We need a six-axis robot arm for spray painting, floor-mounted. Our customers are mid-size paint shops coating doors, panels and housings, and they can't find enough sprayers. We expect to sell 300 a year. It's a middle-priced machine: cost counts, but a robot that spoils paint is worth nothing to them. We have a decent machine shop and sheet shop. Around us are foundries, forges, gear cutters, plastics and rubber moulders, welders and electronics assemblers, and we buy standard drives.

It carries a 10 kg gun package with its centre of mass 100 mm in front of the tool face. The tool face must reach at least 2.3 m from the robot's vertical axis, and the robot must sweep 270° about that axis. The gun must tilt 120° from straight ahead, to get inside frames. The big axes need 100°/s and the wrist 300°/s. It should repeat within 0.5 mm at the tool face. Keep it under 750 kg for the customers' cranes and under 850 mm across the shoulder, because it stands between conveyor and wall.

The booth is Zone 1, gas group IIB, and the wrist has to be IP54. The control cabinet stands outside the booth, with 400 V three-phase and 5 kW for the robot, plus 6 bar air. The floor has four M20 anchors on 510 x 440 mm, and guns bolt to an ISO 9409-1-100-6-M8 face. Three 6 mm lines go to the gun: paint, atomising air and trigger air. They must never brush or drip on the work. One paint and one solvent feed arrive at the arm. The gun line is rinsed at every stop, so no more than 30 ml of paint may sit beyond the last valve.

**Design reasoning**

## What the booth and the gun ask for

Two demands shape the robot. Nothing that sparks may meet the booth's air, and three lines must reach a gun that tilts 120° without hanging outside. So all motors sit in rooms flushed with purge air, and the wrist has gears but no electrics.

For the load cases I estimate 75 kg for the upright arm with its linkage, 30 kg for the elbow housing with its motors, 30 kg for the forearm and 15 kg for the wrist. With the arm 75° forward:

- Shoulder: (75 × 0.5 + 85 × 1.0) × 9.81 × sin 75° = 1,160 N·m.
- Elbow: (10 × 1.76 + 15 × 1.5 + 30 × 0.8 + 30 × 0.1) × 9.81 = 660 N·m.

## Where the weight and the bends go

| Choice | Taken | Alternative, and why it loses |
|---|---|---|
| Elbow drive | Second drive at the shoulder, with crank and rod | The same drive at the elbow adds 69 kg there, or 650 N·m, and its reaction another 660. The shoulder then needs about 2,470 N·m; its drive is rated 1,700 |
| Shoulder motors | Crosswise, low in the turret, with belts | In line, gearhead and motor end 496 mm from the middle: 992 mm wide, against 850 |
| Wrist | Hollow, two joints leaning 35° | An ordinary bend joint puts the lines outside, where they drip |
| Lean of those joints | 35°, which bends 4 × 35 = 140° | 30° gives 120° exactly, with no margin |
| Last paint valve | In the elbow housing | At the foot, the line is over 1 m longer and holds at least 38 ml |

The links follow from the reach: shoulder 630 mm up, arm 1,000, then 1,430 to the wrist, 130 between its crossings and 104 to the tool face. With the arm 75° forward and the forearm 5° down, the face stands 2,637 mm from the vertical axis.

## Three heavy axes

| Axis | Drive | Ratio | Rated / peak | Static need |
|---|---|---|---|---|
| 1 | 2.5 kW, spur pair 20:92, hollow cycloidal reducer 35:1 | 161 | 1,050 / 3,100 N·m | none |
| 2 and 3, each | 4 kW, two belts 32:36, cycloidal gearhead 141:1 | 159 | 1,700 / 5,000 N·m | 1,160 and 660 N·m |

At 3,000 rpm all three turn at about 112°/s. Each shoulder brake holds 24 × 159 = 3,800 N·m, but it sits on the motor, so a single belt that tears would let its axis fall. Each axis therefore has two belts, 15 mm wide, side by side on the same pulleys. Either must hold the axis alone, which is to be tested with the other cut. The manual asks for regular belt checks, and for props under arm and forearm before any belt is slackened or changed, as moving the motor slackens both at once. The reducers' own angular-contact bearings carry the tilting moments.

If axis 1 runs into its end stop at full stretch, a polyurethane buffer should take about 800 J at 60 kN, still to be tested. At 264 mm radius that is 15.8 kN·m, and that torque alone puts 11.8 kN of shear on each floor stud.

## The rod, whose lever shrinks

The crank is 162 mm long, but near either end of elbow travel its lever on the rod falls to about 63 mm. Peak torque there means 5,000 / 0.063 = 79 kN. The ductile-iron rod's shank, about 37 x 36 mm less rounded edges and a 6.6 mm tooling hole, sees 75 MPa. The 40 mm crank pin overhangs by 31 mm and sees 79,000 × 31 / 6,280 = 390 MPa, against a yield of at least 650 MPa for quenched and tempered 42CrMo4. Fatigue at the press fit's edge and at the rod's tooling hole has to be worked out before release.

The force reverses, so both pins are pressed in, 0.04 mm tight. I estimate that the fits start to open near 45 kN in the elbow housing's lugs and near 50 kN in the crank. The controller therefore caps axis 3 at 2,500 N·m near both ends, which is 40 kN. A brake stop there gives 3,800 / 0.063 = 60 kN, which opens both, so the fits must become tighter or the brake weaker, and then be tested.

At the elbow, each trunnion clamps its own pair of taper bearings, so their thrust stays within the pair.

## A wrist with a hole through it

Three 600 W motors sit in the elbow housing, with 8:1 gearheads for the two rolls and 5:1 for the bend. Spur pairs of 20:88 turn three concentric tubes in the forearm, and flat dogs pass the motion to the wrist. Bevel rings make both oblique joints turn together. The bore is 50 mm, and the lines run in a liner of 22 mm bore.

| Wrist motion | Rated | Tool's load | Speed |
|---|---|---|---|
| Forearm roll | 60 N·m | 98 N × 0.30 m = 29 N·m at about 100° of bend, the worst place, plus about 12 for the wrist | 415°/s |
| Bend | 50 N·m at the joint, 44 in bend | 98 N × 0.269 m = 26 N·m, plus about 7 | 640°/s near straight, 363°/s at 120°, under 300°/s beyond about 127° |
| Tool roll | 40 N·m | small with the gun's mass on the axis | 560°/s |

With 8:1 too, the bend would slow to about 227°/s at 120°. 5:1 makes that 227 × 8 / 5 = 363°/s, and 70 × 5 / 8 = 44 N·m still carries the 33 N·m of static load, with less left for acceleration.

Shims set each bevel mesh. Moulded cuffs seal the wrist's liner, so grease and teeth stay away from the lines.

## What 300 a year pays for

| Pieces | Material | Process, and what it asks |
|---|---|---|
| Foot, turret, crank, rod | ductile iron | sand casting; 1.2° general draft, 3 mm on most machined faces |
| Upright arm, elbow housing, forearm, wrist housings, bells | A356 | sand casting round cores, then milling |
| Gear case | 6061-T6 | milled from plate, all bores in one set-up |
| Wheels, pinions | 42CrMo4 | turned, hobbed, teeth induction-hardened |
| Wrist bevels | 42CrMo4 | turned, teeth cut with a ball mill, hardened |
| Drive tubes | S355 | sawn from drawn tube, slotted |
| Side covers | conductive polycarbonate | vacuum-formed; draft and round edges |
| Flat lids, brackets, trough | S235 or 6061-T6 | laser-cut, some folded |
| Gaskets; liner cuffs | FKM | die-cut; compression-moulded |

Castings pay because they combine walls, bosses and sealed rooms. Welding these would leave long seams to test for leaks. Motors, reducers, belts, bearings, lip seals, buffers and valves are bought.

## Air, cables and paint

Purge air enters the foot, rises through the hollow reducer, crosses shoulder and elbow in sealed conduits, and leaves at the motor room in the elbow housing. Flow and pressure switches there release the power. The paint valves have a separate vented and drained room. Loose single cores twist on axis 1, and the screened cables and air hose coil round them over 790 mm.

From valve to gun the paint line is 2,015 mm long with a 4 mm bore: 12.57 mm² × 2,015 mm = 25 ml.

## Building and opening it

Reducer, gear bell and turret go together first, then the foot. The far drive goes in next. The crank's screws are reached through the near cheek's empty bore, so the near drive and upright arm follow. Elbow housing, forearm and wrist are built separately. The wrist plugs in, its three dog couplings entering one after another, and four screws hold it. Three screws release each side cover for belt service, and the arm's harness unplugs in the turret.

## Check against the brief

| Target | Verdict |
|---|---|
| 10 kg, 100 mm ahead | met for static torque on every axis; peak loads to be tested |
| Reach 2.3 m | met, 2.64 m |
| Sweep 270°; tilt 120° | met, 300° and 140° |
| 100°/s; 300°/s | met, 112°/s and at least 363°/s up to the 120° of bend asked for; beyond about 127° the bend itself falls under 300°/s |
| Repeat 0.5 mm | to be tested; lash in the bend mesh alone can move the face 0.35 mm when the load reverses, and the spur pair, dogs and coupling mesh add about 0.3 mm. The bend drive needs less lash, or every approach must come from one side |
| 750 kg | met by estimate, 630 kg; weigh the first |
| 850 mm across | met, 768 mm |
| Floor anchors, tool face | sizes met: four M20 on 510 × 440 mm, six M8 on a 100 mm circle; the anchors' load with tilting is still to be worked out |
| Zone 1 IIB; wrist IP54 | to be tested; the purge also needs a type examination |
| 400 V, 5 kW | voltage met; power to be tested. Lifting at 100°/s takes 3.2 kW before losses, but 12.3 kW is installed, so the controller limits acceleration to stay within 5 kW |
| Lines clear of the work | met along forearm and wrist; the free ends must be tied to the gun, and the manual asks for it, but the three straps aren't in the model yet |
| 30 ml | met, 25 ml |
| Paint and solvent feeds, rinsing | met, a twin coupling on the upright arm and a solvent valve |
| 6 bar air | pressure met, regulator and fittings are rated 10 bar; flow to the gun not yet worked out |
| Middle price, 300 a year | not costed; needs quotes for drives, castings and gears |

Trade-offs, some still open:

- The shoulder and elbow conduits flex on tight radii, about 54 and 29 mm, and the wrist's liner on about 55 mm. All three are wear parts. The elbow's 5 mm resolver cables usually need about 38 mm, so that bend must be widened.
- The wrist's slip-fitted bearings have 0.03 mm of nominal play, so their seats need close tolerances.
- Axes 2 and 3 cannot combine freely: 75° forward needs the forearm about 5° down or more.
- The gearheads are named for 3,100 N·m, so the supplier must confirm the 5,000 N·m peaks, or the controller must cap them.

design.py (build123d, millimetres) builds the pieces and their assembly, and ends with product, the parts list, where each made piece names the folder of its shop programs. Its other words: bodies: what moves as one, the first standing still; joins: how the copies of a body hold; joints: a tree, each at 0 in the pose drawn; loops: pins that close a linkage; couples: gears, screws, belts and cables; order: each copy with the way it comes from, and how far; show: about six seconds of the product at work; stands: false if it is held, hung or bolted down; mounted: what a wall, door or bench holds; along: threaded on before the wire is fixed; beside: lies by the product; yearly: how many are made in a year; spec: the ratings, loads, sizes and flows of such a product; drives: what moves each axis; tools: tool points with their payload; harnesses: wires and cables with their ends, holds and runs, cut to length; tolerances: datums, sizes and fits that matter, by piece. Part 1 of 6:

FILE: design.py
"""Six-axis paint robot with a parallelogram arm and a hollow wrist; payload 10 kg."""

import math
from collections import namedtuple
from functools import cache

from build123d import *


# ---------------------------------------------------------------- axes and pose
SHOULDER_Z = 630
ARM_LENGTH = 1000
FOREARM_RISE = 155  # axis 4 above the elbow
WRIST_X = 1430  # elbow to where the first oblique axis crosses axis 4
WRIST_SPAN = 130  # between the crossings of the two oblique axes
OBLIQUE = 35  # lean of each oblique axis; four times this is the full bend
TOOL_FACE = 104  # second crossing to the tool face
CRANK_LENGTH, CRANK_LIFT = 162, 4.5
FOOT_TURN, ARM_LEAN, FOREARM_DROP = 34, 28.5, 33
BEND_TEETH = -14

# ---------------------------------------------------------------- shop sizes
STOCK, RIDGE = 3, 6  # on cast faces that are machined; with the draft, at the parting
DRAFT = 1.2
EDGE = 0.5  # lead-in chamfers
SPOT = 1.5  # a spot face lies so far under the cast skin
DRESS_SEAT_D, FLOOR_SEAT_D = 16, 42  # spot faces of the dress screws and the floor nuts
PLAY, WIDE_PLAY = 0.04, 0.2  # off the diameter of a pilot, and of a large one
GRIP = 0.01  # on the radius of a pressed bearing's journal, m5, and off that of its seat, N7; the crank pin and its bore have it too
EASE = 0.015  # off the radius of a journal that a thin ring or a cone slides on, g6, and on that of a thin ring's seat, H7
POINT, MARK_POINT = 0.182, 0.3  # heights of a 140 and of a 118 degree drill point, in diameters
GASKET, GASKET_SHEET = 1.7, 2  # squeezed and free
SHIM = 0.5  # nominal; picked at assembly to preload each pair of taper bearings, to set each bevel mesh and to fill each clamp
NILOS = 0.3  # sheet of the rings that seal the taper bearings
PITCH = {3: 0.5, 4: 0.7, 5: 0.8, 6: 1, 8: 1.25, 10: 1.5, 12: 1.75, 16: 2, 20: 2.5}
CLEAR = {3: 3.4, 4: 4.5, 5: 5.5, 6: 6.6, 8: 9, 10: 11, 12: 13.5, 16: 17.5, 20: 24}

# ---------------------------------------------------------------- foot and axis 1
FOOT_PLATE = 20
FOOT_EDGE = [(-418, 208, 18), (-290, 208, 20), (-262, 298, 30), (0, 330, 500), (280, 272, 40), (322, 190, 80)]  # one half: x, y, corner radius
FLOOR_BOLTS, FLOOR_STUD = (510, 440), 50
TONGUE_HOLE_X, TONGUE_HOLE_Y, TONGUE_HOLE_D = -362, 162, 54
FOOT_PINS, FOOT_PIN_D = [(0, 268), (83, 262)], 10  # one half: holes for locating pins in the floor
DRUM_TOP, DECK_Z, DECK_UNDER, DECK_PILOT = 100, 68, 44, 160
LID_RECESS, FOOT_LID = 7, 2
CONDUIT_X, CONDUIT_Z, CONDUIT_D = -300, 54, 54
CONDUIT_WAY = [(63, -629), (1400, -266)]
COIL_AT, COIL_R, COIL_PITCH, COIL_TURNS, STRAP_ANGLES = (1235, 135), 342, 36.5, 3, (-40, 40, 135, 230)  # the floor cables' spare length
BUNDLE_D, STRAP_D, BUSH_HALF, COUPLING_PITCH, COUPLING_T = 34.5, 38, 50, 13, 14
CABLE_BUSHES = {"Power": (20, 46, (1090, 50, 31.8), 15, 22), "Signal": (14, 26, (906, -86, 28), -22, -18)}  # at the cabinet's end: cable, bush, where it lies, heading and rise
# No two of the cabinet's plugs are alike: columns, pitch, and where each lies.
CABINET_PLUGS = {"Drive": (6, 5.7, (943, -214, -10)), "Drive and earth": (5, 5.7, (985, -190, 0)), "Wrist drive": (9, 4.2, (1051, -290, 15)),
                 "Signal": (5, 4.2, (836, -182, -20)), "Thermistor": (2, 4.2, (880, -200, -5))}
GLAND_BORE, GLAND_THREAD, TAPE_LENGTH = 42, 24, 120
GLAND_LINES = {"Power": (20, -8.5, 0), "Signal": (14, 11.5, 0), "Purge": (4.4, 10.5, -12.3), "Air": (8, 4.5, 13.8), "Purge air": (8, 1.5, -14.4)}  # diameter and place in the potting
DUCT_HALF, DUCT_WALL, DUCT_TOP = 86, 12, 93  # plug box at the rear of the foot
DUCT_SEAT, DUCT_LID, DUCT_WINDOW = (126, 184, 11), (104, 166, 12), (72, 140, 8)
STOP_RADIUS, STOP_ANGLE, STOP_Z, POST_FACE, POST_TOP = 264, 28.5, 136, 72, 168  # 800 J at full speed and reach: 35 mm of buffer and 60 kN
STOP_FLANGE, STOP_STEM, STOP_PLATE = (220, 30), (56, 121), 70  # width and height of the stop block's two parts
CARRIER_CIRCLE, CASE_CIRCLE, CASE_SPIGOT, WHEEL_CIRCLE = 260, 415, 390, 140  # hollow reducer
CASE_FLANGE_Z, BELL_Z, BELL_ROOF, WHEEL_Z = 110, 140, 211, 178

BACKLASH, PINION_BACKLASH = 0.015, 0.045  # off the teeth of each wrist wheel, as these come after the reduction; the pinions allow for their fixed centres
BEVEL_BACKLASH = 0.065  # off each bevel gear: 0.04 modules a mesh, which takes 0.18 of run-out; the pairs are lapped after hardening
Spur = namedtuple("Spur", "module teeth low high backlash", defaults=(BACKLASH,))
CENTRE_WHEEL, CENTRE_PINION = Spur(2.5, 92, 0, 25, 0.1), Spur(2.5, 20, 0, 32, 0.1)
MOTOR_1_X = CENTRE_WHEEL.module * (CENTRE_WHEEL.teeth + CENTRE_PINION.teeth) / 2

# ---------------------------------------------------------------- turret
TURRET_Z, TURRET_FLOOR, SHELF_Z, TURRET_MOUTH, MOUTH_LUG = 225, 247, 537, 190, 16
TURRET_REAR, TURRET_FRONT, TURRET_END_WALL = -312, 289, 14
SIDE, CHEEK_IN, CHEEK_R, SEAT_Y = 190, 160, 205, 193
EYE_Y, EYE_Z = 175, 850
END_WINDOW, END_COVER, END_COVER_Z, END_FLANGE, END_DOME = (250, 220), (360, 300), 385, 8, (310, 250, 38)
CHEEK_POCKET, CHEEK_RIB = (164, 191, 8), 56  # radii and depth of the panels that leave a rim round each cheek's inner face; the rib between them
TROUGH = [(TURRET_REAR, SHELF_Z), (-214, SHELF_Z), (-194, 465), (40, 465), (190, SHELF_Z), (TURRET_FRONT, SHELF_Z)]  # underside; the first motor lifts out under its ramp
TROUGH_FLOOR, LEDGE, DRAIN_X, DRAIN_D = TROUGH[2][1], (22, 16), -178, 16  # ledges carry the trough's long edges, and it drains through the cheeks
CRANK_STOP = (-130, 104)
SHEET, BEND_R = 3, 4
GEARHEAD_SPIGOT, GEARHEAD_CIRCLE, GEARHEAD_FLANGE = 284, 304, 25
HUB_Y, HUB_CIRCLE, HUB_PILOT = 125, 180, 110  # output faces of the gearheads
HUB_PIN = (8, 15, 6)  # diameter, shank and head of the pin that sets a hub's angle
MOTOR_Z, MOTOR_Y, MOTOR_WINDOW, BELL_WALL = 366, 285, 160, 12
BELT_PITCH, BELT_WIDTH, BELT_GAP, MOTOR_TEETH, GEARHEAD_TEETH, PULLEY_WIDTH = 8, 15, 2, 32, 36, 38  # HTD 8M; two belts side by side, so one is left if the other tears
COVER_WALL, WELL_FLOOR, COVER_DRAFT, DOME_BLEND, GUARD_BLEND = 2.8, 3.1, 3, 20, 16
COVER_BASE = 100  # the cover's bodies are sketched on this plane, inside the turret
SKIRT_REAR, SKIRT_FRONT, SKIRT_BOTTOM, SKIRT_CORNER, SKIRT_TOP = -320, 300, 200, 586, 616
CROWN_X, CROWN_Y, CROWN_R = -62, 338, 800
DOME_R, DOME_Y, DOME_EDGE = 220, 296, 95
GUARD_HALF, GUARD_Y, GUARD_CORNER, GUARD_BOTTOM = 132, 384, 205, 172  # raised centre over the belt
COVER_CUT_R = 233  # clears the gear bell
PILLARS = {"Top": (0, 805, 50), "Rear": (-274, 352, 90), "Front": (250, 352, 40)}  # x, z, length
SLEEVE_D, SLEEVE_FLANGE, SLEEVE_CIRCLE = 100, 6, 124
BRACKET_X, BRACKET_TOP, BRACKET_HALF = -78, 380, 32  # the harness twists between this bracket and the foot
LOOP_R, LOOP_LOW, LOOP_TOP, LOOP_TURNS, LOOP_HOLE = 30, 40, 335, 2.5, 25  # the screened cables and the air hose coil round it
BOARD, BOARD_X, BOARD_POSTS, BOARD_LIFT = (80, 130, 1.6), -143, (64, 112), 30
BOARD_SOCKETS = {"J1": (-28, 38), "J2": (27, 16), "J3": (27, -38), "J4": (27, 39), "J5": (-20, 0), "J6": (-28, -38)}
GROMMET_HOLE, FLEX_BORE, FLEX_D, SHOULDER_CONDUIT_Y = 40, 22, 29.6, 57  # corrugated conduit at shoulder and elbow, and as the liner

# ---------------------------------------------------------------- vertical arm, crank and rod
ARM_HALF, ARM_WALL, ARM_REAR, ARM_FRONT = 115, 8, -133, 139
BOX_LOW, BOX_TOP, BOX_END_WALL, BOX_FLOOR = 222, 800, 14, 34  # the thick floor spreads the neck's bending into the walls
NECK_REAR, NECK_FRONT, NECK_OUT, NECK_IN = -115, 118, 108, 44
APRON_END, APRON_WALL, APRON_BLEND = 62, 18, 20
HUB_DISH_R, HUB_DISH_Y = 72, 95  # cored out inside the ring of screws
FORK_IN, FORK_R = 85, 51
CHANNEL_HALF, CHANNEL_FLOOR, CHANNEL_WALL = 25, -18, 12  # the rod's channel
ARM_ENTRIES = [(8, SHOULDER_CONDUIT_Y), (22, 8)]  # of the conduits, through the box's lower and upper end
DRESS_SCREW_X, DRESS_SCREW_Y, DRESS_SCREW_Z = 79, 96, 252
VALVE_LID, VALVE_LID_Z, VALVE_PAD = (258, 204, 8), 690, 120
VALVE_X, FITTING_ROWS, FITTING_PITCH, FITTING_TOP, SUPPLY_Z = -59, 16, 13, 726, 641
FRONT_PLATE, FRONT_PLATE_Z, RATING_PLATE, RATING_PLATE_Z = (184, 432, 4), 530, (120, 106, 1), 626
KNOB_Y, KNOB_Z, KNOB_PITCH = -29, 412, 53
TUBE_HOLE = (16, 842, 34)  # x, z, diameter
Buffer = namedtuple("Buffer", "d high stud")  # each is met about 1.5 degrees beyond its range
BUFFERS = {"Foot": Buffer(63, 80, 10), "Front": Buffer(40, 25, 8), "Rear": Buffer(40, 40, 8), "Crank": Buffer(50, 60, 10), "Elbow": Buffer(50, 40, 10)}
BUFFER_Y, STUD = -88, {8: 11, 10: 14}
FOLD_STOP, STRETCH_STOP = (21, 0, 149), (14, 58, 850)  # seats of the buffers that meet the rod's lower eye and the hood's lug
AXIS_2_RANGE, AXIS_3_RANGE = (-70, 75), (-25, 70)  # from upright; from level, downward
CAP_D, CAP_T, CAP_SHEET, CAP_CIRCLE, TRUNNION_D = 98, 10, 2, 76, 50
TRUNNION_JOURNAL = 40  # ground; the load keeps to one side of the cones, so they may slide on it and follow the nut
# Each trunnion clamps its own pair of taper bearings, back to back: their thrust stays in the pair, and the hood ties the two cheeks together
PAIR_IN, PAIR_BOSS, PAIR_NUT, PAIR_SCREW_Y = 36, 40, (22, 20, 4, 46), 103  # the nut: diameter and length of its boss, its flange, and across its flats
CRANK_IN, CRANK_TONGUE_IN = 97, 80
Eye = namedtuple("Eye", "z radius pin span bearing")
CRANK_EYE, TAIL_EYE = Eye(0, 43, 40, 146, "Elbow bearing"), Eye(ARM_LENGTH, 36, 30, 140, "Rod bearing")  # 70 kN when the brake falls at full stretch
EYE_HALF, EYE_SEAT, ROD_WIDTH, ROD_HALF = 29, 31, 38, 18
# The rod's force reverses, so both pins are pressed into their bores. The rod pin is thicker in the far lug, which its journal passes freely
LUG_SEAT, LUG_SEAT_LENGTH, LUG_RAMP, PIN_LEAD = 32, 35, 3, 2
LUG_GRIP = 0.02  # off the radius of both lugs' bores, S7; the cones between them have a push fit without play, js6, and follow their shims
LUG_END = 65  # the near lug's bore ends in a relief, within the boring bar's reach from the far side
PIN_NOSE = 5  # the rod pin's thinner nose finds shims and cones ahead of its lead-in

# ---------------------------------------------------------------- elbow hood and forearm
HOOD_FLOOR, HOOD_WALL, HOOD_EDGE, TAIL_EDGE = 68, 7, 26, 16
# Facets as a point and an outward direction; each stands on both sides.
HOOD_FACETS = [((0, 126, 70), (0, 1, 0.02)), ((0, 0, 297), (0, 0.05, 1)), ((0, 100, 270), (0, 1, 1.1)), ((-150, 0, 200), (-1, 0.05, 0.05)),
               ((-44, 0, 299), (-0.42, 0.05, 1)), ((-100, 97, 248), (-0.4, 1, 1))]
TAIL_FACETS = [((0, 112, 100), (0, 1, 0.02)), ((-140, 112, 100), (-0.6, 1, 0.02)), ((-203, 0, 0), (-1, 0.05, 0)), ((-200, 0, 164), (-0.55, 0.05, 1)),
               ((0, 0, 76), (0, 0.05, -1))]
KEEL = [(-194, 100), (-196, -2, 25), (-140, -16, 30), (-70, -6, 40), (0, -62, 48), (70, 20, 60), (200, 74), (200, 100)]
KEEL_IN, KEEL_OUT, LUG_R = 45, 80, 29
HOOD_LID_AT, HOOD_LID_SLOPE, HOOD_LID_NOSE, HOOD_LID_SEAT = (-135, 0, 208), 23.5, 207, 9
CASE_X, CASE_WALL, FLANGE_X, FLANGE_T, FOREARM_END = 270, 10, 324, 10, 1350
FLANGE_SCREWS = [(108, 88), (112, 174), (104, 246), (42, 282)]  # one half: y, z
FOREARM_WALL, CUFF_R, CUFF_X = 7, 96, 1322
# x, half width, bottom, top, fullness above and below axis 4
FOREARM_ROWS = [(326, 98, 73, 268, 2.7, 3.4), (350, 92, 70, 271, 2.5, 3.4), (388, 87, 68, 283, 2.2, 3.4), (460, 81, 67, 269, 2.3, 3.3),
                (620, 77, 65, 237, 2.6, 3.2), (970, 73, 60, 223, 2.7, 3.2), (1215, 72, 58, 221, 2.6, 3.1), (1252, 80, 57, 232, 2.3, 2.6),
                (1295, 92, 60, 247, 2, 2.1), (1325, 94, 61, 249, 2, 2), (1345, 94, 61, 249, 2, 2)]
CASE_RIB = (35, -107, 24)  # centre about axis 4, and radius
FOREARM_PAD = (1236, 53, 36, 70)  # x, underside, length, width
# The paint valves stand in a vented, drained room of their own, from which a tunnel leads past the motors to the hollow shaft
WET_FRONT, WET_SIDE, WET_ROOF, TUNNEL_R = -25, 112, 190, 23
TAIL_WALL = 10  # the paint room follows the tail into its corners
GAUGE_BOSS = (14, 8)  # across, and from the spot face inward
DOOR_AT, DOOR_SEAT, DOOR, DOOR_WINDOW, DOOR_T = (-77, 123, 138), (108, 108, 11), (106, 106, 10), (82, 82, 14), 4
COLOUR_X, COLOUR_BLOCK = -118, (44, 100, 70)
HOOD_GROMMETS = [(8, 8), (-54, -21)]  # conduit into the motor room, tubes into the paint room
PAD_Z = HOOD_FLOOR + BOX_END_WALL

# ---------------------------------------------------------------- wrist drives, along axis 4 from the elbow
WHEELS = {"Roll": Spur(1.5, 88, 311, 321), "Bend": Spur(1.5, 88, 295, 307), "Turn": Spur(1.5, 88, 282, 292)}
END_PINION, MIDDLE_PINION, PINION_LENGTH = Spur(1.5, 20, 0, 12, PINION_BACKLASH), Spur(1.5, 20, 13, 28, PINION_BACKLASH), 41
PINION_RADIUS = END_PINION.module * (END_PINION.teeth + WHEELS["Roll"].teeth) / 2
PINION_ANGLES = {"Roll": 180, "Bend": 120, "Turn": 240}
STUB, NEEDLE_D, NEEDLE_L = 32, 20, 12  # the roll and bend pinions run on in the forearm's flange
M6_OVER = 0.012  # a hardened pin's m6 size above its hole
# The input rings reach into their tubes by different lengths, so their spigots and dogs enter one after the other as the wrist goes on.
Tube = namedtuple("Tube", "d wall start end pin nose relief")  # pin: the radius at which its cross pins end inside; relief: width of the cut beside a dog
TUBES = {"Roll": Tube(110, 2.5, 343, 1325, 48, 25, 6), "Bend": Tube(90, 2.5, 324, 1325, 39, 19, 4), "Turn": Tube(76, 2, 305, 1335, 30, 31, 8)}
TUBE_LAP, TUBE_PIN_AT, TUBE_PIN = 35, 20, (4, 8)
TUBE_PLAY, END_FLOAT = 0.4, 0.5  # in the drawn bore; of the three wheels between forearm and gear case
NOSE_CONE = (1.5, 4)  # lead-in of each spigot: off its radius, and its length
NOSE_ENDS = {name: tube.end - tube.nose - WRIST_X for name, tube in TUBES.items()}
DOG_ROOTS = {name: tube.end + 1 - WRIST_X for name, tube in TUBES.items()}
DOG, DOG_SLOT, DOG_PLAY, DOG_LEAD = 12, 2, 0.03, 2  # two flat dogs on each input ring, 40 N/mm2 on their flanks at peak torque; each slot is so much deeper than the nose reaches
# Until the wrist is on, a guide ring holds each tube's end near the axis; then it runs clear.
GUIDE_X, GUIDE_WIDTH, GUIDE_PLAY = 1290, 6, 0.6
GUIDE_SEATS = {"Roll": 170, "Bend": TUBES["Roll"].d - 2 * TUBES["Roll"].wall, "Turn": TUBES["Bend"].d - 2 * TUBES["Bend"].wall}

# ---------------------------------------------------------------- hollow wrist, from the crossings
Bevel = namedtuple("Bevel", "teeth cone inner outer apex way")  # cone angle and cone distances; way: the side of the apex that it lies on
ADDENDUM, FLANK_DEPTH, PRESSURE = 0.8, 0.85, 20  # stub teeth with a round root
LEAN = math.radians(OBLIQUE)
APEX = WRIST_SPAN / 2 / math.cos(LEAN)  # where the two oblique axes meet


def bevel_pair(teeth, mate, inner, outer):
    """A gear on a straight axis and the concave ring on the oblique axis that it turns."""
    cone = math.degrees(math.atan2(math.sin(LEAN), mate / teeth - math.cos(LEAN)))
    return Bevel(teeth, cone, inner, outer, 0, -1), Bevel(mate, 180 - OBLIQUE - cone, inner, outer, 0, 1)


TURN_GEAR, IDLER_BACK = bevel_pair(28, 39, 51, 61)
BEND_GEAR, BEND_RING = bevel_pair(33, 46, 64, 73)
IDLER_FRONT, COUPLING = Bevel(46, 90 - OBLIQUE, 73, 84, APEX, -1), Bevel(62, 90 - OBLIQUE, 103, 113, APEX, -1)
NECK_END, NECK_SEAT, COLLAR, COLLAR_R = -88, -80, -75, 82
SEAM, RACE_LOW, RACE_HIGH, BAND_R, BAND_SCREW = -20, -2, 6, 94, -14  # along an oblique axis
GROOVE_IN, GROOVE_OUT, GROOVE_FLOOR, IDLER_ROOM, IDLER_ROOM_END = 82.5, 94.6, 24, 71, 42
JOINT_SEAL_D, JOINT_SEAL_W, RIM_R = 195, 4.5, 101  # the lip runs on the coupling ring's hard, ground rim
# A journal ends short of its bearing's face, so the screws clamp the ring; the clamp's tongue is centred in that ring.
SET_BACK, TONGUE, NIP, RING_DOWEL, RING_DOWEL_IN = 3, 2.5, 0.2, (4, 10), 5.5
# Beside that ring, each clamp stands back by SHIM from the next bearing's outer ring. That one is bonded in, and gets a shim of its own once the mesh is set.
JOURNAL_END, TONGUE_END, SLEEVE_END = NECK_END + SET_BACK, NECK_END + TONGUE, RACE_LOW + SET_BACK
LINER_COLLAR, LINER_RECESS, LINER_SEAT, CUFF_SQUEEZE = 26.7, 2, 24, 0.4
WEDGE_TIP, WEDGE_GAP, WEDGE_HALF = 82, 6, 99
WEDGE_ROWS = [179, 180, 184, 191, 199, 198]  # height of the middle housing's sections, from its middle outward
MOUNT_R, MOUNT_END, MOUNT_SCREW, MOUNT_TURN = 86, -104, -95, -12
RING_CIRCLES = {"Roll": 123, "Bend": 93, "Turn": 62}
SLEEVE_RING_CIRCLE, SEAL_CIRCLE, RETAINER_CIRCLE, RETAINER_T = 153, 160, 104, 4
TOOL_D, TOOL_CIRCLE, TOOL_PILOT, TOOL_BORE = 125, 100, 63, 50  # ISO 9409-1-100-6-M8

# ---------------------------------------------------------------- bought units
Motor = namedtuple("Motor", "square circle screw pilot shaft shoulder reach key stator brake cap")
TURRET_MOTOR = Motor(130, 145, 8, 110, 24, 17, 48, 8, 125, 42, 33)
ARM_MOTOR = Motor(142, 165, 10, 130, 32, 16, 53, 10, 150, 45, 33)
WRIST_MOTOR = Motor(60, 70, 5, 40, 14, 11, 34, 5, 112, 34, 26)
PLANETARY_LENGTH, MOTOR_FLANGE, END_WASHER = 56, 12, 6
REDUCER_RATIO, GEARHEAD_RATIO, PLANETARY_RATIOS = 35, 141, {"Wrist": 8, "Bend": 5}  # the bend needs the speed when it is deep
Bearing = namedtuple("Bearing", "bore d width sold_as grams cup", defaults=(0,))
BEARINGS = {
    "Elbow bearing": Bearing(40, 68, 19, "taper roller bearing 32008", 270, 14.5),
    "Rod bearing": Bearing(30, 55, 17, "taper roller bearing 32006", 170, 13),
    "Roll tube bearing": Bearing(105, 130, 13, "thin section ball bearing 6821-2RS", 330),
    "Bend tube bearing": Bearing(85, 110, 13, "thin section ball bearing 6817-2RS", 270),
    "Turn tube bearing": Bearing(75, 95, 10, "thin section ball bearing 6815-2RS", 150),
    "Case bearing": Bearing(60, 76, 8, "thin section four-point bearing, sealed", 85),
    "Wrist bearing": Bearing(130, 146, 8, "slim crossed roller bearing RA13008UU", 180),
    "Bend gear bearing": Bearing(100, 116, 8, "thin section four-point bearing, sealed", 140),
    "Turn gear bearing": Bearing(70, 86, 8, "slim crossed roller bearing RA7008UU", 100),
    "Oblique bearing": Bearing(160, 176, 8, "thin section four-point bearing, sealed", 215),
}

UP, DOWN, NEAR, FAR, FRONT, REAR = (0, 0, 1), (0, 0, -1), (0, -1, 0), (0, 1, 0), (1, 0, 0), (-1, 0, 0)
HERE, FLIP, TILT = Location(), Rot(180, 0, 0), Rot(0, OBLIQUE, 0)
SIDES = [Rot(90, 0, 0), Rot(-90, 0, 0)]  # z outward, on the near and on the far side
FOOT = Rot(0, 0, FOOT_TURN)
SHOULDER = Pos(0, 0, SHOULDER_Z)
ARM = SHOULDER * Rot(0, -ARM_LEAN, 0)
ELBOW = ARM * Pos(0, 0, ARM_LENGTH)
UPPER = ELBOW * Rot(0, ARM_LEAN + FOREARM_DROP, 0)
CRANK = SHOULDER * Rot(0, FOREARM_DROP, 0)
PIN_X, PIN_Z = -CRANK_LENGTH * math.cos(math.radians(CRANK_LIFT)), CRANK_LENGTH * math.sin(math.radians(CRANK_LIFT))
CRANK_PIN, TAIL_PIN = CRANK * Pos(PIN_X, 0, PIN_Z), UPPER * Pos(PIN_X, 0, PIN_Z)
ROD = Pos(CRANK_PIN.position) * Rot(0, -ARM_LEAN, 0)
HOOD_LID = Pos(HOOD_LID_AT) * Rot(0, -HOOD_LID_SLOPE, 0)
AXIS_4 = Pos(0, 0, FOREARM_RISE) * Rot(0, 90, 0)  # z along the forearm, x downward
TUBE = UPPER * AXIS_4
TUBE_TURNS = {"Roll": 0, "Bend": BEND_TEETH * 360 / WHEELS["Bend"].teeth, "Turn": 0}
WRIST_TURN = TUBE_TURNS["Bend"] * BEND_GEAR.teeth / BEND_RING.teeth
INNER = TUBE * Pos(0, 0, WRIST_X)
MIDDLE = INNER * TILT * Rot(0, 0, WRIST_TURN) * TILT.inverse()
WEDGE_ENDS = [TILT, Pos(0, 0, WRIST_SPAN) * FLIP * TILT]
OUTER = MIDDLE * WEDGE_ENDS[1] * Rot(0, 0, WRIST_TURN) * TILT.inverse()
TRAINS = {name: TUBE * Rot(0, 0, turn) for name, turn in TUBE_TURNS.items()}
RINGS = {name: train * Pos(0, 0, WRIST_X) for name, train in TRAINS.items()}
GEARHEADS = [SHOULDER * side for side in SIDES]
MOTOR_BELLS = [Pos(0, 0, MOTOR_Z) * side for side in SIDES]
ARM_MOTORS = [bell * Pos(0, 0, MOTOR_Y) for bell in MOTOR_BELLS]
PULLEY_Y = MOTOR_Y + ARM_MOTOR.shoulder
MOTOR_1 = Pos(MOTOR_1_X, 0, TURRET_Z) * FLIP
MOTOR_SEATS = {name: Rot(0, 0, angle) * Pos(PINION_RADIUS, 0, CASE_X) * Rot(0, 0, -angle) for name, angle in PINION_ANGLES.items()}
WRIST_MOTORS = [TUBE * seat * Pos(0, 0, -PLANETARY_LENGTH) for seat in MOTOR_SEATS.values()]
END_FACES = [Plane((x, 0, END_COVER_Z), FAR, way).location for x, way in ((TURRET_FRONT, FRONT), (TURRET_REAR, REAR))]
VALVE_FACE = Plane((0, -VALVE_PAD, VALVE_LID_Z), FRONT, NEAR).location
FRONT_FACE = Plane((ARM_FRONT, 0, FRONT_PLATE_Z), FAR, FRONT).location
GLAND = Pos(CONDUIT_X, -DUCT_HALF, 0) * Rot(-DRAFT, 0, 0) * Pos(0, 0, CONDUIT_Z) * SIDES[0]
BOARD_AT = Pos(BOARD_X, 0, TURRET_Z + BOARD_LIFT)
BATTERY_AT, EARTH_AT = Pos(-85, -122, TURRET_Z), Pos(30, -95, TURRET_Z)
DUCT_FACE, LOOP_EXIT = Pos(CONDUIT_X, 0, DUCT_TOP), Plane((BRACKET_X + SHEET, 0, LOOP_TOP), z_dir=REAR).location
FOOT_CLIPS = [Pos(-160, way * 12, DECK_UNDER - 2) * FLIP * Rot(0, 0, -way * 90) for way in (1, -1)]
TUBE_CLIP = Pos(110, 55, BOX_TOP) * Rot(0, 0, -55)
STOP_AT = Plane((-STOP_RADIUS - STOP_PLATE / 2, 0, TURRET_Z), FAR, FRONT).location
NOZZLE_AT, NOZZLE_PORT = Pos(-205, -36, DECK_UNDER - 2) * FLIP, Plane((-18, 0, 16), z_dir=REAR).location  # blows the purge air in
DOOR_FACE, OUTLET_AT = Plane(DOOR_AT, FRONT, FAR).location, Plane((80, 124.9, 125), FRONT, HOOD_FACETS[0][1]).location
FOOT_EARTH, ARM_EARTH = Pos(-170, 58, DECK_UNDER - 2) * FLIP, Plane((CHANNEL_FLOOR + CHANNEL_WALL, 8, 500), DOWN, FRONT).location
ARM_MARK = Plane((-54, -ARM_HALF, 246), FRONT, NEAR).location
GUARD_PLATE = Plane((100, ARM_HALF, 392), FRONT, FAR).location
SUPPLY_PLATE, SUPPLY_AT = Plane((110, ARM_HALF, 593), FRONT, FAR).location, Plane((165, ARM_HALF + SHEET + COUPLING_T / 2, 608), (1, 0, 0.35), (-0.35, 0, 1)).location
ELBOW_MARK = Plane((-9, -KEEL_OUT - 38, 76), FRONT, NEAR).location


def pinion_frame(name):
    """A wrist pinion's shaft, turned so that its teeth fall into the gaps of its wheel."""
    angle = PINION_ANGLES[name]
    turn = angle + 180 + 180 / END_PINION.teeth + (angle - TUBE_TURNS[name]) * WHEELS[name].teeth / END_PINION.teeth
    return TUBE * MOTOR_SEATS[name] * Rot(0, 0, turn)


# ---------------------------------------------------------------- hole patterns; z points out of the hole's mouth
Holes = namedtuple("Holes", "kind places d depth blind seat seat_depth beyond", defaults=(False, 0, 0, 1))  # a seat is cut above the mouth; the drill goes beyond the reamer


def xyz(frame, *point):
    return [round(v, 3) for v in (frame * Pos(*point or (0, 0, 0))).position]


def facing(way, *points):
    return [Plane(point, z_dir=way).location for point in points]


def spots(frame, points, z=0):
    return [frame * Pos(x, y, z) for x, y in points]


def corners(*sizes):
    return [(i * w / 2, k * h / 2) for w, h in sizes for i in (-1, 1) for k in (-1, 1)]


def ring(frame, circle, count, start=0, z=0):
    return [frame * Rot(0, 0, start + 360 * k / count) * Pos(circle / 2, 0, z) for k in range(count)]


def radial(frame, radius, z, count, start=0):
    return [frame * Rot(0, 0, start + 360 * k / count) * Pos(radius, 0, z) * Rot(0, 90, 0) for k in range(count)]


def lifted(places, z, frame=HERE):
    return [frame * place * Pos(0, 0, z) for place in places]


def tapped(places, size, depth, blind=True, **seat):
    return Holes("tap", places, size, depth, blind, **seat)


def cleared(places, size, depth, **seat):
    return Holes("drill", places, CLEAR[size], depth, **seat)


def sunk(places, size, depth):
    return Holes("sink", places, CLEAR[size], depth, seat=2.24 * size + 0.4)


def tooling(places, depth):
    """Holes that hold a casting on the mill; the screws' heads lie below the face."""
    return Holes("sink", places, CLEAR[6], depth, seat=24)


def ports(places, size, depth, bore=None):
    """Tapped mouths for nipples or plugs, drilled on into a room that holds grease."""
    mouths = tapped(places, size, size + 3)
    return [Holes("drill", places, bore or size - PITCH[size], depth), mouths]


def marks(*places):
    """Drill points that face each other across a joint when its axis stands at zero."""
    return Holes("mark", lifted(places, 0.8), 3, 1, True)


FLOOR_HOLES = spots(HERE, corners(FLOOR_BOLTS), FOOT_PLATE + 2)
FOOT_PIN_HOLES = spots(HERE, [(x, way * y) for x, y in FOOT_PINS for way in (-1, 1)], FOOT_PLATE)
FOOT_LID_HOLES = ring(FLIP, 328, 6, 0, -LID_RECESS)[:3] + ring(FLIP, 328, 6, 0, -LID_RECESS)[4:] + spots(FLIP * Pos(-275, 0), corners((130, 172)), -LID_RECESS)
DRAIN_HOLES = ring(FLIP, 402, 8, 0)[:4] + ring(FLIP, 402, 8, 0)[5:]
TURRET_TOOLING = [[Rot(0, 0, angle) * FLIP * Pos(TURRET_MOUTH - 10, 0, MOUTH_LUG - TURRET_FLOOR) for angle in (50, 155, 215, 310)], spots(Pos(0, -36), corners((232, 104)))]
CRANK_TOOLING, ROD_TOOLING = ring(SIDES[0], 52, 4, 0, 1 - CRANK_IN), facing(NEAR, (0, -ROD_HALF, 70), (0, -ROD_HALF, ARM_LENGTH - 70))
CARRIER_HOLES = ring(FLIP, CARRIER_CIRCLE, 12, 15, -DECK_Z)
FOOT_BUFFERS = [Rot(0, 0, way * STOP_ANGLE) * Pos(STOP_RADIUS, -way * (STOP_STEM[0] / 2 + BUFFERS["Foot"].high), STOP_Z) * Rot(-way * (90 - DRAFT), 0, 90) for way in (-1, 1)]
STOP_HOLES = facing(DOWN, *[(x - STOP_RADIUS, y, TURRET_Z) for x, y in corners((34, 180))])
STOP_DOWELS = facing(DOWN, *[(-STOP_RADIUS, y, TURRET_Z) for y in (-62, 62)])
DUCT_HOLES, CLIP_HOLE = spots(HERE, [(x, y) for x in (-45, 45) for y in (-66, 0, 66)]), Pos(18, 0)
DECK_HOLES = [FOOT_EARTH, NOZZLE_AT, *[clip * CLIP_HOLE for clip in FOOT_CLIPS]]
BELL_NIPPLE, BELL_PLUG = radial(HERE, 223, 190, 1, 22.5), radial(HERE, 223.2, 176, 1, 157.5)  # new grease drives the old out at the plug
CASE_HOLES = ring(FLIP, CASE_CIRCLE, 16, 11.25, -TURRET_Z)[1:-1]
DOWEL_ANGLES = (45, 202.5)
BELL_DOWELS = [Rot(0, 0, angle) * Pos(CASE_CIRCLE / 2, 0, TURRET_Z) for angle in DOWEL_ANGLES]
DOWEL_SLOT, SLOT_RUN, SLOT_DEPTH = BELL_DOWELS[1] * Rot(0, 0, 90 + (DOWEL_ANGLES[0] - DOWEL_ANGLES[1]) / 2), 3, 11  # it points at the other dowel
WHEEL_HOLES = ring(HERE, WHEEL_CIRCLE, 8)
SLEEVE_HOLES = ring(HERE, SLEEVE_CIRCLE, 4, 45, TURRET_Z)
BRACKET_HOLES = spots(HERE, [(BRACKET_X - 18, y) for y in (-20, 20)], TURRET_Z)
POST_HOLES = spots(HERE, [(i * BOARD_POSTS[0] / 2, k * BOARD_POSTS[1] / 2) for i in (-1, 1) for k in (-1, 0, 1)])
LUG_HOLES = spots(HERE, [(-32, 0), (32, 0)])
GEARHEAD_HOLES = ring(HERE, GEARHEAD_CIRCLE, 12, 15, SEAT_Y)
HUB_HOLES, HUB_DOWEL = ring(HERE, HUB_CIRCLE, 12, 15, HUB_Y), Pos(HUB_CIRCLE / 2, 0, HUB_Y)
MOTOR_BELL_HOLES = spots(HERE, corners((200, 140)), SEAT_Y)
END_HOLES = spots(HERE, corners((336, 130), (170, 276)))
SHELF_LINES = (TURRET_REAR + 32, TURRET_FRONT - 32)
SHELF_HOLES = spots(HERE, [(x, y) for x in SHELF_LINES for y in (-130, 0, 130)], SHELF_Z)
SHELF_BUFFERS = spots(HERE, [(x, BUFFER_Y) for x in SHELF_LINES], SHELF_Z)
LEDGE_HOLES = spots(HERE, [(x, way * (CHEEK_IN - 13)) for x in (-160, -70, 20) for way in (-1, 1)], TROUGH_FLOOR)
CRANK_BUFFER = Pos(*CRANK_STOP, TROUGH_FLOOR)
TROUGH_DRAINS = [Pos(DRAIN_X, 0, TROUGH_FLOOR + SHEET + DRAIN_D / 2) * side * Pos(0, 0, SIDE) for side in SIDES]
EYE_HOLES = spots(HERE, [(0, -EYE_Y), (0, EYE_Y)], EYE_Z)
PILLAR_HOLES = {name: facing(NEAR, (x, -SIDE, z)) + facing(FAR, (x, SIDE, z)) for name, (x, z, _) in PILLARS.items()}
ELBOW_BUFFERS = facing(REAR, FOLD_STOP, STRETCH_STOP)
DRESS_SEAT_X = ARM_REAR + round(DRESS_SCREW_Y * math.tan(math.radians(DRAFT))) + SPOT
DRESS_HOLES = [hole for way in (-1, 1) for hole in facing((0, way, 0), (DRESS_SCREW_X, way * (ARM_HALF - SPOT), DRESS_SCREW_Z))
               + facing(REAR, (DRESS_SEAT_X, way * DRESS_SCREW_Y, DRESS_SCREW_Z))]
ARM_TOOLING = [ring(SIDES[0], 52, 4, 0, HUB_Y - 2) + facing(FAR, (TUBE_HOLE[0] - 8, ARM_HALF, TUBE_HOLE[1])),
               facing(FRONT, (NECK_FRONT, 95, 130), (NECK_FRONT, -30, 96), (STRETCH_STOP[0] + 32, 44, 814))]  # they hold the arm on the mill
VALVE_LID_HOLES = spots(HERE, corners((172, 174), (232, 108)))
FITTING_HOLES = spots(HERE, [(VALVE_X + way * FITTING_ROWS / 2, FITTING_TOP - VALVE_LID_Z - k * FITTING_PITCH) for k in range(6) for way in (-1, 1)])
SUPPLY_HOLE = spots(HERE, [(VALVE_X, SUPPLY_Z - VALVE_LID_Z)])
ISLAND_HOLES = spots(Pos(VALVE_X, -4), corners((50, 104)))
FRONT_HOLES = spots(HERE, corners((158, 390), (158, 130)))
KNOBS = spots(HERE, [(KNOB_Y, KNOB_Z - FRONT_PLATE_Z + k * KNOB_PITCH) for k in (-1, 0, 1)])
REGULATOR_HOLES = spots(KNOBS[1], [(0, -KNOB_PITCH / 2), (0, KNOB_PITCH / 2)])
MARK_HOLES, GUARD_HOLES = spots(HERE, [(-8, 0), (8, 0)]), spots(HERE, [(0, -45), (0, 45)])
SUPPLY_PLATE_HOLES, COUPLING_HOLES = spots(HERE, [(0, -18), (0, 18)]), facing(FAR, *[(0, COUPLING_T / 2, z) for z in (-8, -24)])
CAP_HOLES = ring(HERE, CAP_CIRCLE, 4, 45, ARM_HALF)
HOOD_LID_HOLES = spots(HERE, [(x, way * y) for x, y in ((6, 82), (132, 88)) for way in (-1, 1)])
KEEL_TOOLING = [Pos(x, 0, z) * side * Pos(0, 0, KEEL_OUT - 1) for side in SIDES for x, z in ((-100, 6), (-56, 44), (62, 44))]  # they hold the hood on the mill
COLOUR_HOLES = facing(DOWN, *[(COLOUR_X, y, HOOD_FLOOR - 0.5) for y in (-30, 30)])
DOOR_HOLES = spots(HERE, corners((90, 90)))
WET_DRAINS, WET_VENTS = facing(DOWN, *[(x, y, HOOD_FLOOR + 2) for x in (-112, WET_FRONT - 7) for y in (-92, 92)]), facing(REAR, *[(-202.3, y, FOREARM_RISE - 6) for y in (-14, 14)])
GAUGE_PORT = lifted(facing((0, -1, 1.1), (89, -86, 282.7)), -SPOT)  # for checking the purge pressure
KEEL_NIPPLES = facing(DOWN, *[(0, way * (PAIR_IN + KEEL_OUT) / 2, 1 - FORK_R) for way in (-1, 1)])
ROD_NIPPLES = facing(REAR, *[(-eye.radius, 0, eye.z) for eye in (CRANK_EYE, TAIL_EYE)])
CASE_NIPPLE, CASE_PLUG = facing((-0.02, 1, 0), (-40, 123.5, 302)), facing((1, 0.025, 0), (86, 40, 312))
WRIST_PLUGS = radial(TILT, 100, 29, 1, -82) + radial(TILT, 100, 37, 1, -95)
FLANGE_HOLES = facing(FRONT, *[(0, way * y, z) for y, z in FLANGE_SCREWS for way in (-1, 1)])
TIE_HOLES = facing(REAR, *[(FLANGE_X, way * y, z) for y, z in ((111, 109), (76, 268)) for way in (-1, 1)])  # for the tie rods that hold the forearm on the mill
FLANGE_DOWELS = facing(FRONT, (0, -114, 130), (0, 114, 140))
HUMP_HOLE = facing((0.05, -0.79, 0.62), (387, -60.7, 252.3))  # for a hose clip on the forearm's root
SLEEVE_RING_HOLES, SLEEVE_DOWEL = ring(FLIP, SLEEVE_RING_CIRCLE, 8, 22.5, -SLEEVE_END), ring(FLIP, SLEEVE_RING_CIRCLE, 1, 0, -SLEEVE_END)
BAND_HOLES = radial(HERE, BAND_R, BAND_SCREW, 6, 30)
RING_HOLES = {name: ring(FLIP, circle, 6, 30, -JOURNAL_END) for name, circle in RING_CIRCLES.items()}
RING_DOWELS = {name: ring(FLIP, circle, 1, 0, -JOURNAL_END) for name, circle in RING_CIRCLES.items()}
RING_GRIP, FLANGE_GRIP, CLAMP_GRIP = {"Roll": 13, "Bend": 9, "Turn": JOURNAL_END - NOSE_ENDS["Turn"]}, 9, 8  # from a screw's head to its thread
SEAL_HOLES = ring(HERE, SEAL_CIRCLE, 8, 22.5 + MOUNT_TURN, NECK_SEAT)
RETAINER_HOLES = ring(FLIP, RETAINER_CIRCLE, 6, 0, -NECK_END)
MOUNT_HOLES = radial(HERE, MOUNT_R, MOUNT_SCREW, 4, MOUNT_TURN)


def motor_holes(motor, frame=HERE):
    return ring(frame, motor.circle, 4, 45)


def tube_pins(name, z, inside=False):
    """Two opposite pins of a drive tube, from its skin or from the spigot inside it."""
    tube = TUBES[name]
    return radial(HERE, tube.d / 2 - inside * tube.wall, z, 2)


def inward(places, depth):
    """The same holes, entered from their far end."""
    return [place * Pos(0, 0, -depth) * FLIP for place in places]


def dowelled(places, mate=False):
    """The blind hole for half of a ring's dowel: in the journal, or in the tongue that faces it."""
    if mate:
        return Holes("ream", inward(places, TONGUE - SET_BACK), RING_DOWEL[0], RING_DOWEL[1] - RING_DOWEL_IN, True, beyond=0)
    return Holes("ream", places, RING_DOWEL[0], RING_DOWEL_IN, True)


HOLES = {
    "Foot": [cleared(FLOOR_HOLES, 20, FOOT_PLATE + 2, seat=FLOOR_SEAT_D, seat_depth=4), cleared(lifted(CARRIER_HOLES, DECK_Z - DECK_UNDER), 12, DECK_Z - DECK_UNDER, seat=22, seat_depth=3),
             tapped(FOOT_LID_HOLES + lifted(DUCT_HOLES, 0, DUCT_FACE), 5, 8), tapped(FOOT_BUFFERS, 10, 17), tapped(DECK_HOLES, 5, 8), tooling(DRAIN_HOLES, FOOT_PLATE + 1),
             Holes("ream", FOOT_PIN_HOLES, FOOT_PIN_D, FOOT_PLATE)],
    "Duct lid": [marks(Pos(-8, 0, SHEET + 0.5))],
    "Stop block": [cleared(lifted(inward(STOP_HOLES, 0), 0, STOP_AT.inverse()), 16, STOP_FLANGE[1]), Holes("ream", lifted(inward(STOP_DOWELS, 0), 0, STOP_AT.inverse()), 12, STOP_FLANGE[1]),
                   marks(Pos(0, 6 - STOP_STEM[1]) * FLIP)],
    "Gear bell": [cleared(inward(CASE_HOLES, 0), 12, TURRET_Z - BELL_Z), Holes("ream", BELL_DOWELS, 10, 15, True),
                  tapped(motor_holes(TURRET_MOTOR, MOTOR_1 * FLIP), 8, 17),
                  tapped([*SLEEVE_HOLES, *BRACKET_HOLES, *lifted(LUG_HOLES, 0, BATTERY_AT), EARTH_AT], 5, 9),
                  tapped(lifted(POST_HOLES, -BOARD_LIFT, BOARD_AT), 4, 9), *ports(BELL_NIPPLE, 6, 33), *ports(BELL_PLUG, 10, 33)],
    "Centre wheel": [cleared(lifted(WHEEL_HOLES, 11), 6, 11)],
    "Cable sleeve": [cleared(lifted(SLEEVE_HOLES, SLEEVE_FLANGE), 5, SLEEVE_FLANGE)],
    "Turret": [tapped(CASE_HOLES, 12, 28), Holes("ream", inward(BELL_DOWELS, 0), 10, 12, True),
               tapped([at * hole for at in GEARHEADS for hole in GEARHEAD_HOLES] + [at * hole for at in MOTOR_BELLS for hole in MOTOR_BELL_HOLES], 10, 23),
               tapped([hole for pair in PILLAR_HOLES.values() for hole in pair], 8, SIDE - CHEEK_IN, False), tapped(SHELF_BUFFERS, 8, 10),
               tapped([at * hole for at in END_FACES for hole in END_HOLES], 6, 10), tapped(SHELF_HOLES + LEDGE_HOLES, 5, 9), tapped(EYE_HOLES, 12, 24),
               tapped(STOP_HOLES, 16, TURRET_FLOOR - TURRET_Z, False), Holes("ream", STOP_DOWELS, 12, 15, True), tapped([CRANK_BUFFER], 10, 14),
               Holes("drill", TROUGH_DRAINS, DRAIN_D, SIDE - CHEEK_IN), marks(SHOULDER * Rot(0, -14.7, 0) * Pos(0, -CHEEK_IN - 6, CHEEK_R + 0.5)), cleared(TURRET_TOOLING[0], 8, MOUTH_LUG),
               cleared([at * hole for at in END_FACES for hole in TURRET_TOOLING[1]], 8, TURRET_END_WALL)],
    "End cover": [cleared(lifted(END_HOLES, END_FLANGE - 1), 6, END_FLANGE - 1, seat=13, seat_depth=2)],
    "Motor bell": [Holes("drill", lifted(MOTOR_BELL_HOLES, BELL_WALL), 14, BELL_WALL, seat=24, seat_depth=2),  # wide, to tension the belt
                   cleared(motor_holes(ARM_MOTOR, Pos(0, 0, MOTOR_Y + BELL_WALL)), 10, BELL_WALL)],

    "Vertical arm": [cleared(lifted(inward(HUB_HOLES, HUB_Y - NECK_IN - 1), 0, SIDES[0]), 12, HUB_Y - NECK_IN - 1, seat=26, seat_depth=2),
                     tapped(lifted(VALVE_LID_HOLES, 0, VALVE_FACE), 8, 13), tapped(lifted(FRONT_HOLES, 0, FRONT_FACE), 6, 12),
                     tapped(lifted(MARK_HOLES, 0, ARM_MARK) + lifted(GUARD_HOLES, 0, GUARD_PLATE) + lifted(SUPPLY_PLATE_HOLES, 0, SUPPLY_PLATE) + [TUBE_CLIP * CLIP_HOLE], 5, 9),
                     tapped(DRESS_HOLES, 8, 12, seat=DRESS_SEAT_D, seat_depth=2 * SPOT), tapped(ELBOW_BUFFERS, 10, 17),
                     tapped([Pos(0, 0, ARM_LENGTH) * side * hole for side in SIDES for hole in CAP_HOLES], 8, ARM_HALF - FORK_IN, False), tapped([ARM_EARTH], 5, 8),
                     Holes("ream", [SIDES[0] * HUB_DOWEL], *HUB_PIN[:2], True), cleared(ARM_TOOLING[0] + ARM_TOOLING[1], 6, 32)],
    "Coupling bracket": [cleared(lifted(SUPPLY_PLATE_HOLES, SHEET), 5, SHEET), tapped(lifted(COUPLING_HOLES, -COUPLING_T, SUPPLY_PLATE.inverse() * SUPPLY_AT), 4, SHEET, False)],
    "Valve lid": [cleared(lifted(VALVE_LID_HOLES, VALVE_LID[2]), 8, VALVE_LID[2]), tapped(lifted(FITTING_HOLES, VALVE_LID[2]), 6, VALVE_LID[2], False),
                  tapped(lifted(SUPPLY_HOLE, VALVE_LID[2]), 10, VALVE_LID[2], False), sunk(lifted(ISLAND_HOLES, VALVE_LID[2]), 4, VALVE_LID[2])],
    "Crank": [cleared(lifted(inward(HUB_HOLES, HUB_Y - CRANK_IN), 0, SIDES[1]), 12, HUB_Y - CRANK_IN, seat=22, seat_depth=CRANK_IN - CRANK_TONGUE_IN + 1), cleared(CRANK_TOOLING, 6, 27),
              Holes("ream", [SIDES[1] * HUB_DOWEL], *HUB_PIN[:2], True)],
    "Rod": [cleared(ROD_TOOLING, 6, 2 * ROD_HALF), tapped(ROD_NIPPLES, 6, 13, False)],
    "Crank pin": [tapped([Pos(0, 0, CRANK_EYE.span + SHIM)], 10, 20)],
    "Rod pin": [tapped([Pos(0, 0, TAIL_EYE.span + SHIM)], 10, 20)],
    "Trunnion": [cleared(lifted(CAP_HOLES, CAP_T - CAP_SHEET), 8, CAP_T - CAP_SHEET)],
    "Trunnion nut": [tapped([Pos(0, 0, PAIR_IN - SHIM - PAIR_NUT[2]) * FLIP], 12, PAIR_NUT[1] + PAIR_NUT[2], False)],
    "Elbow housing": [tapped(lifted(FLANGE_HOLES, CASE_X), 8, 19), Holes("ream", lifted(FLANGE_DOWELS, CASE_X), 8, 11, True),
                      tapped(lifted(HOOD_LID_HOLES, 0, HOOD_LID), 6, 11), cleared(COLOUR_HOLES, 6, BOX_END_WALL + 0.5), cleared(KEEL_TOOLING, 6, KEEL_OUT - KEEL_IN),
                      tapped(lifted(DOOR_HOLES, 0, DOOR_FACE), 5, DOOR_AT[1] - WET_SIDE, False), cleared(WET_DRAINS + WET_VENTS, 8, 13),
                      tapped(GAUGE_PORT, 5, GAUGE_BOSS[1], False, seat=12, seat_depth=2 * SPOT), *ports(KEEL_NIPPLES, 6, 21, bore=3)],
    "Hood lid": [cleared(lifted(HOOD_LID_HOLES, HOOD_LID_SEAT), 6, HOOD_LID_SEAT - GASKET)],
    "Gear case": [cleared(lifted(FLANGE_HOLES, FLANGE_X, AXIS_4.inverse()), 8, FLANGE_X - CASE_X), Holes("ream", lifted(FLANGE_DOWELS, FLANGE_X, AXIS_4.inverse()), 8, FLANGE_X - CASE_X),
                  tapped([hole for seat in MOTOR_SEATS.values() for hole in motor_holes(WRIST_MOTOR, seat * FLIP)], 5, CASE_WALL, False),
                  *ports(CASE_NIPPLE, 6, 25), tapped(CASE_PLUG, 10, 13, False)],
    "Forearm": [tooling(TIE_HOLES, FLANGE_T), cleared(inward(lifted(FLANGE_HOLES, FLANGE_X), 0), 8, FLANGE_T), Holes("ream", inward(lifted(FLANGE_DOWELS, FLANGE_X), 0), 8, FLANGE_T),
                cleared(lifted(MOUNT_HOLES, CUFF_R - MOUNT_R, AXIS_4 * Pos(0, 0, WRIST_X)), 8, CUFF_R - MOUNT_R + 1), marks(*radial(AXIS_4, CUFF_R, FOREARM_END - 4, 1, 180)),
                tapped(HUMP_HOLE, 6, 9.5)],
    "Mounting ring": [tapped(SEAL_HOLES, 4, 10), tapped(MOUNT_HOLES, 8, 16, False)],
    "Seal plate": [sunk(lifted(SEAL_HOLES, RETAINER_T), 4, RETAINER_T)],
    "Inner housing": [tapped(RING_HOLES["Roll"], 4, 9), tapped(lifted(BAND_HOLES, -6, TILT), 4, 7.5, False), dowelled(RING_DOWELS["Roll"]), marks(*radial(HERE, COLLAR_R + 0.3, COLLAR + 4, 1, 180))],
    "Middle housing": [tapped([end * hole for end in WEDGE_ENDS for hole in SLEEVE_RING_HOLES], 4, 10), dowelled(lifted(SLEEVE_DOWEL, 0, TILT)), *ports(WRIST_PLUGS, 6, 30),
                       marks(*radial(TILT, RIM_R, SLEEVE_END + 3, 1))],
    "Outer housing": [tapped(RETAINER_HOLES, 4, 10), tapped(lifted(BAND_HOLES, -6, TILT), 4, 7.5, False), marks(*radial(HERE, 63.6, NECK_END + 4, 1, 180))],
    "Coupling ring": [sunk(BAND_HOLES, 4, 6.5), marks(*radial(HERE, BAND_R, RACE_LOW - 3, 1))],
    "Bend ring": [cleared(lifted(SLEEVE_RING_HOLES, CLAMP_GRIP), 4, CLAMP_GRIP), dowelled(SLEEVE_DOWEL, mate=True)],
    "Clamp ring": [cleared(lifted(SLEEVE_RING_HOLES, CLAMP_GRIP), 4, CLAMP_GRIP)],
    "Bend gear": [tapped(RING_HOLES["Bend"], 4, 9), dowelled(RING_DOWELS["Bend"])],
    "Turn gear": [tapped(RING_HOLES["Turn"], 4, 11), dowelled(RING_DOWELS["Turn"])],
    "Retainer": [sunk(lifted(RETAINER_HOLES, RETAINER_T), 4, RETAINER_T)],
    "Tool flange": [cleared(lifted(RING_HOLES["Turn"], FLANGE_GRIP), 4, FLANGE_GRIP, seat=7.5, seat_depth=10), tapped(ring(FLIP, TOOL_CIRCLE, 6, 30, TOOL_FACE), 8, 11, False),
                    Holes("ream", ring(FLIP, TOOL_CIRCLE, 1, 0, TOOL_FACE), 8, 11), dowelled(RING_DOWELS["Turn"], mate=True), marks(*radial(HERE, TOOL_D / 2, -96, 1, 180))],
}
for train, tube in TUBES.items():
    seat = dict(seat=7.5, seat_depth=JOURNAL_END - RING_GRIP[train] - DOG_ROOTS[train]) if train == "Bend" else {}
    HOLES[f"{train} tube"] = [Holes("ream", tube_pins(train, tube.start + TUBE_PIN_AT), TUBE_PIN[0], tube.wall + 0.5)]
    HOLES[f"{train} wheel"] = [Holes("ream", tube_pins(train, tube.start + TUBE_PIN_AT, True), TUBE_PIN[0], 11.5 if train == "Turn" else 5)]
    HOLES[f"{train} input ring"] = [cleared(lifted(RING_HOLES[train], RING_GRIP[train]), 4, RING_GRIP[train], **seat), dowelled(RING_DOWELS[train], mate=True)]


# ---------------------------------------------------------------- turned outlines: radius, z
def cone_point(gear, distance, rise=ADDENDUM):
    """The point that lies rise modules above a bevel gear's pitch cone."""
    cone = math.radians(gear.cone)
    high = rise * 2 * distance * math.sin(cone) / gear.teeth
    return distance * math.sin(cone) + high * math.cos(cone), gear.apex + gear.way * (distance * math.cos(cone) - high * math.sin(cone))


def tips(gear):
    return [cone_point(gear, gear.inner), cone_point(gear, gear.outer)]


def stepped(*steps):
    """An outline from (radius, from z, to z) steps."""
    return [(r, z) for r, *ends in steps for z in ends]


def tip_radius(gear):
    return gear.module * (gear.teeth / 2 + 1)


def spigot_radius(name):
    return TUBES[name].d / 2 - TUBES[name].wall - TUBE_PLAY / 2


def pin_outline(eye, fit, nose, *neck):
    """A linkage pin: its head, the points from there to its journal, and the lead-in to its nose."""
    journal, end = eye.pin / 2 + fit, eye.span + SHIM
    neck = neck or [(journal, 0)]
    tip = [(journal - EDGE, z) for z in sorted({end - nose, end})]
    return [*stepped((neck[0][0] - fit + 4, -5, 0)), *neck, (journal, end - nose - PIN_LEAD), *tip, (0, end), (0, -5)]


def nose(name, end):
    """An input ring's spigot with its lead-in, and the collar that its dogs are cut from."""
    spigot, dog_tip = spigot_radius(name), NOSE_ENDS[name] + NOSE_CONE[1]
    return (spigot - NOSE_CONE[0], NOSE_ENDS[name]), (spigot, dog_tip), (TUBES[name].d / 2, dog_tip, end)


RING_BACK = RACE_LOW - 5
CLAMP_FACE = (82.5, RING_BACK, RACE_LOW), (80 - EASE, RACE_LOW, RACE_LOW + TONGUE), (73.2, RACE_LOW + TONGUE, RACE_LOW - SHIM)
PAIR_END, TRUNNION_FACE = PAIR_IN - SHIM, ARM_HALF + CAP_T - CAP_SHEET
PROFILES = {
    "Centre wheel": stepped((tip_radius(CENTRE_WHEEL), 0, CENTRE_WHEEL.high), (100, CENTRE_WHEEL.high, 11), (60, 11, 0)),
    "Centre pinion": stepped((tip_radius(CENTRE_PINION), 0, CENTRE_PINION.high), (TURRET_MOTOR.shaft / 2, CENTRE_PINION.high, 0)),
    "Cable sleeve": stepped((SLEEVE_D / 2 - WIDE_PLAY / 2, 86, TURRET_Z), (70, TURRET_Z, TURRET_Z + SLEEVE_FLANGE), (45, TURRET_Z + SLEEVE_FLANGE, 86)),
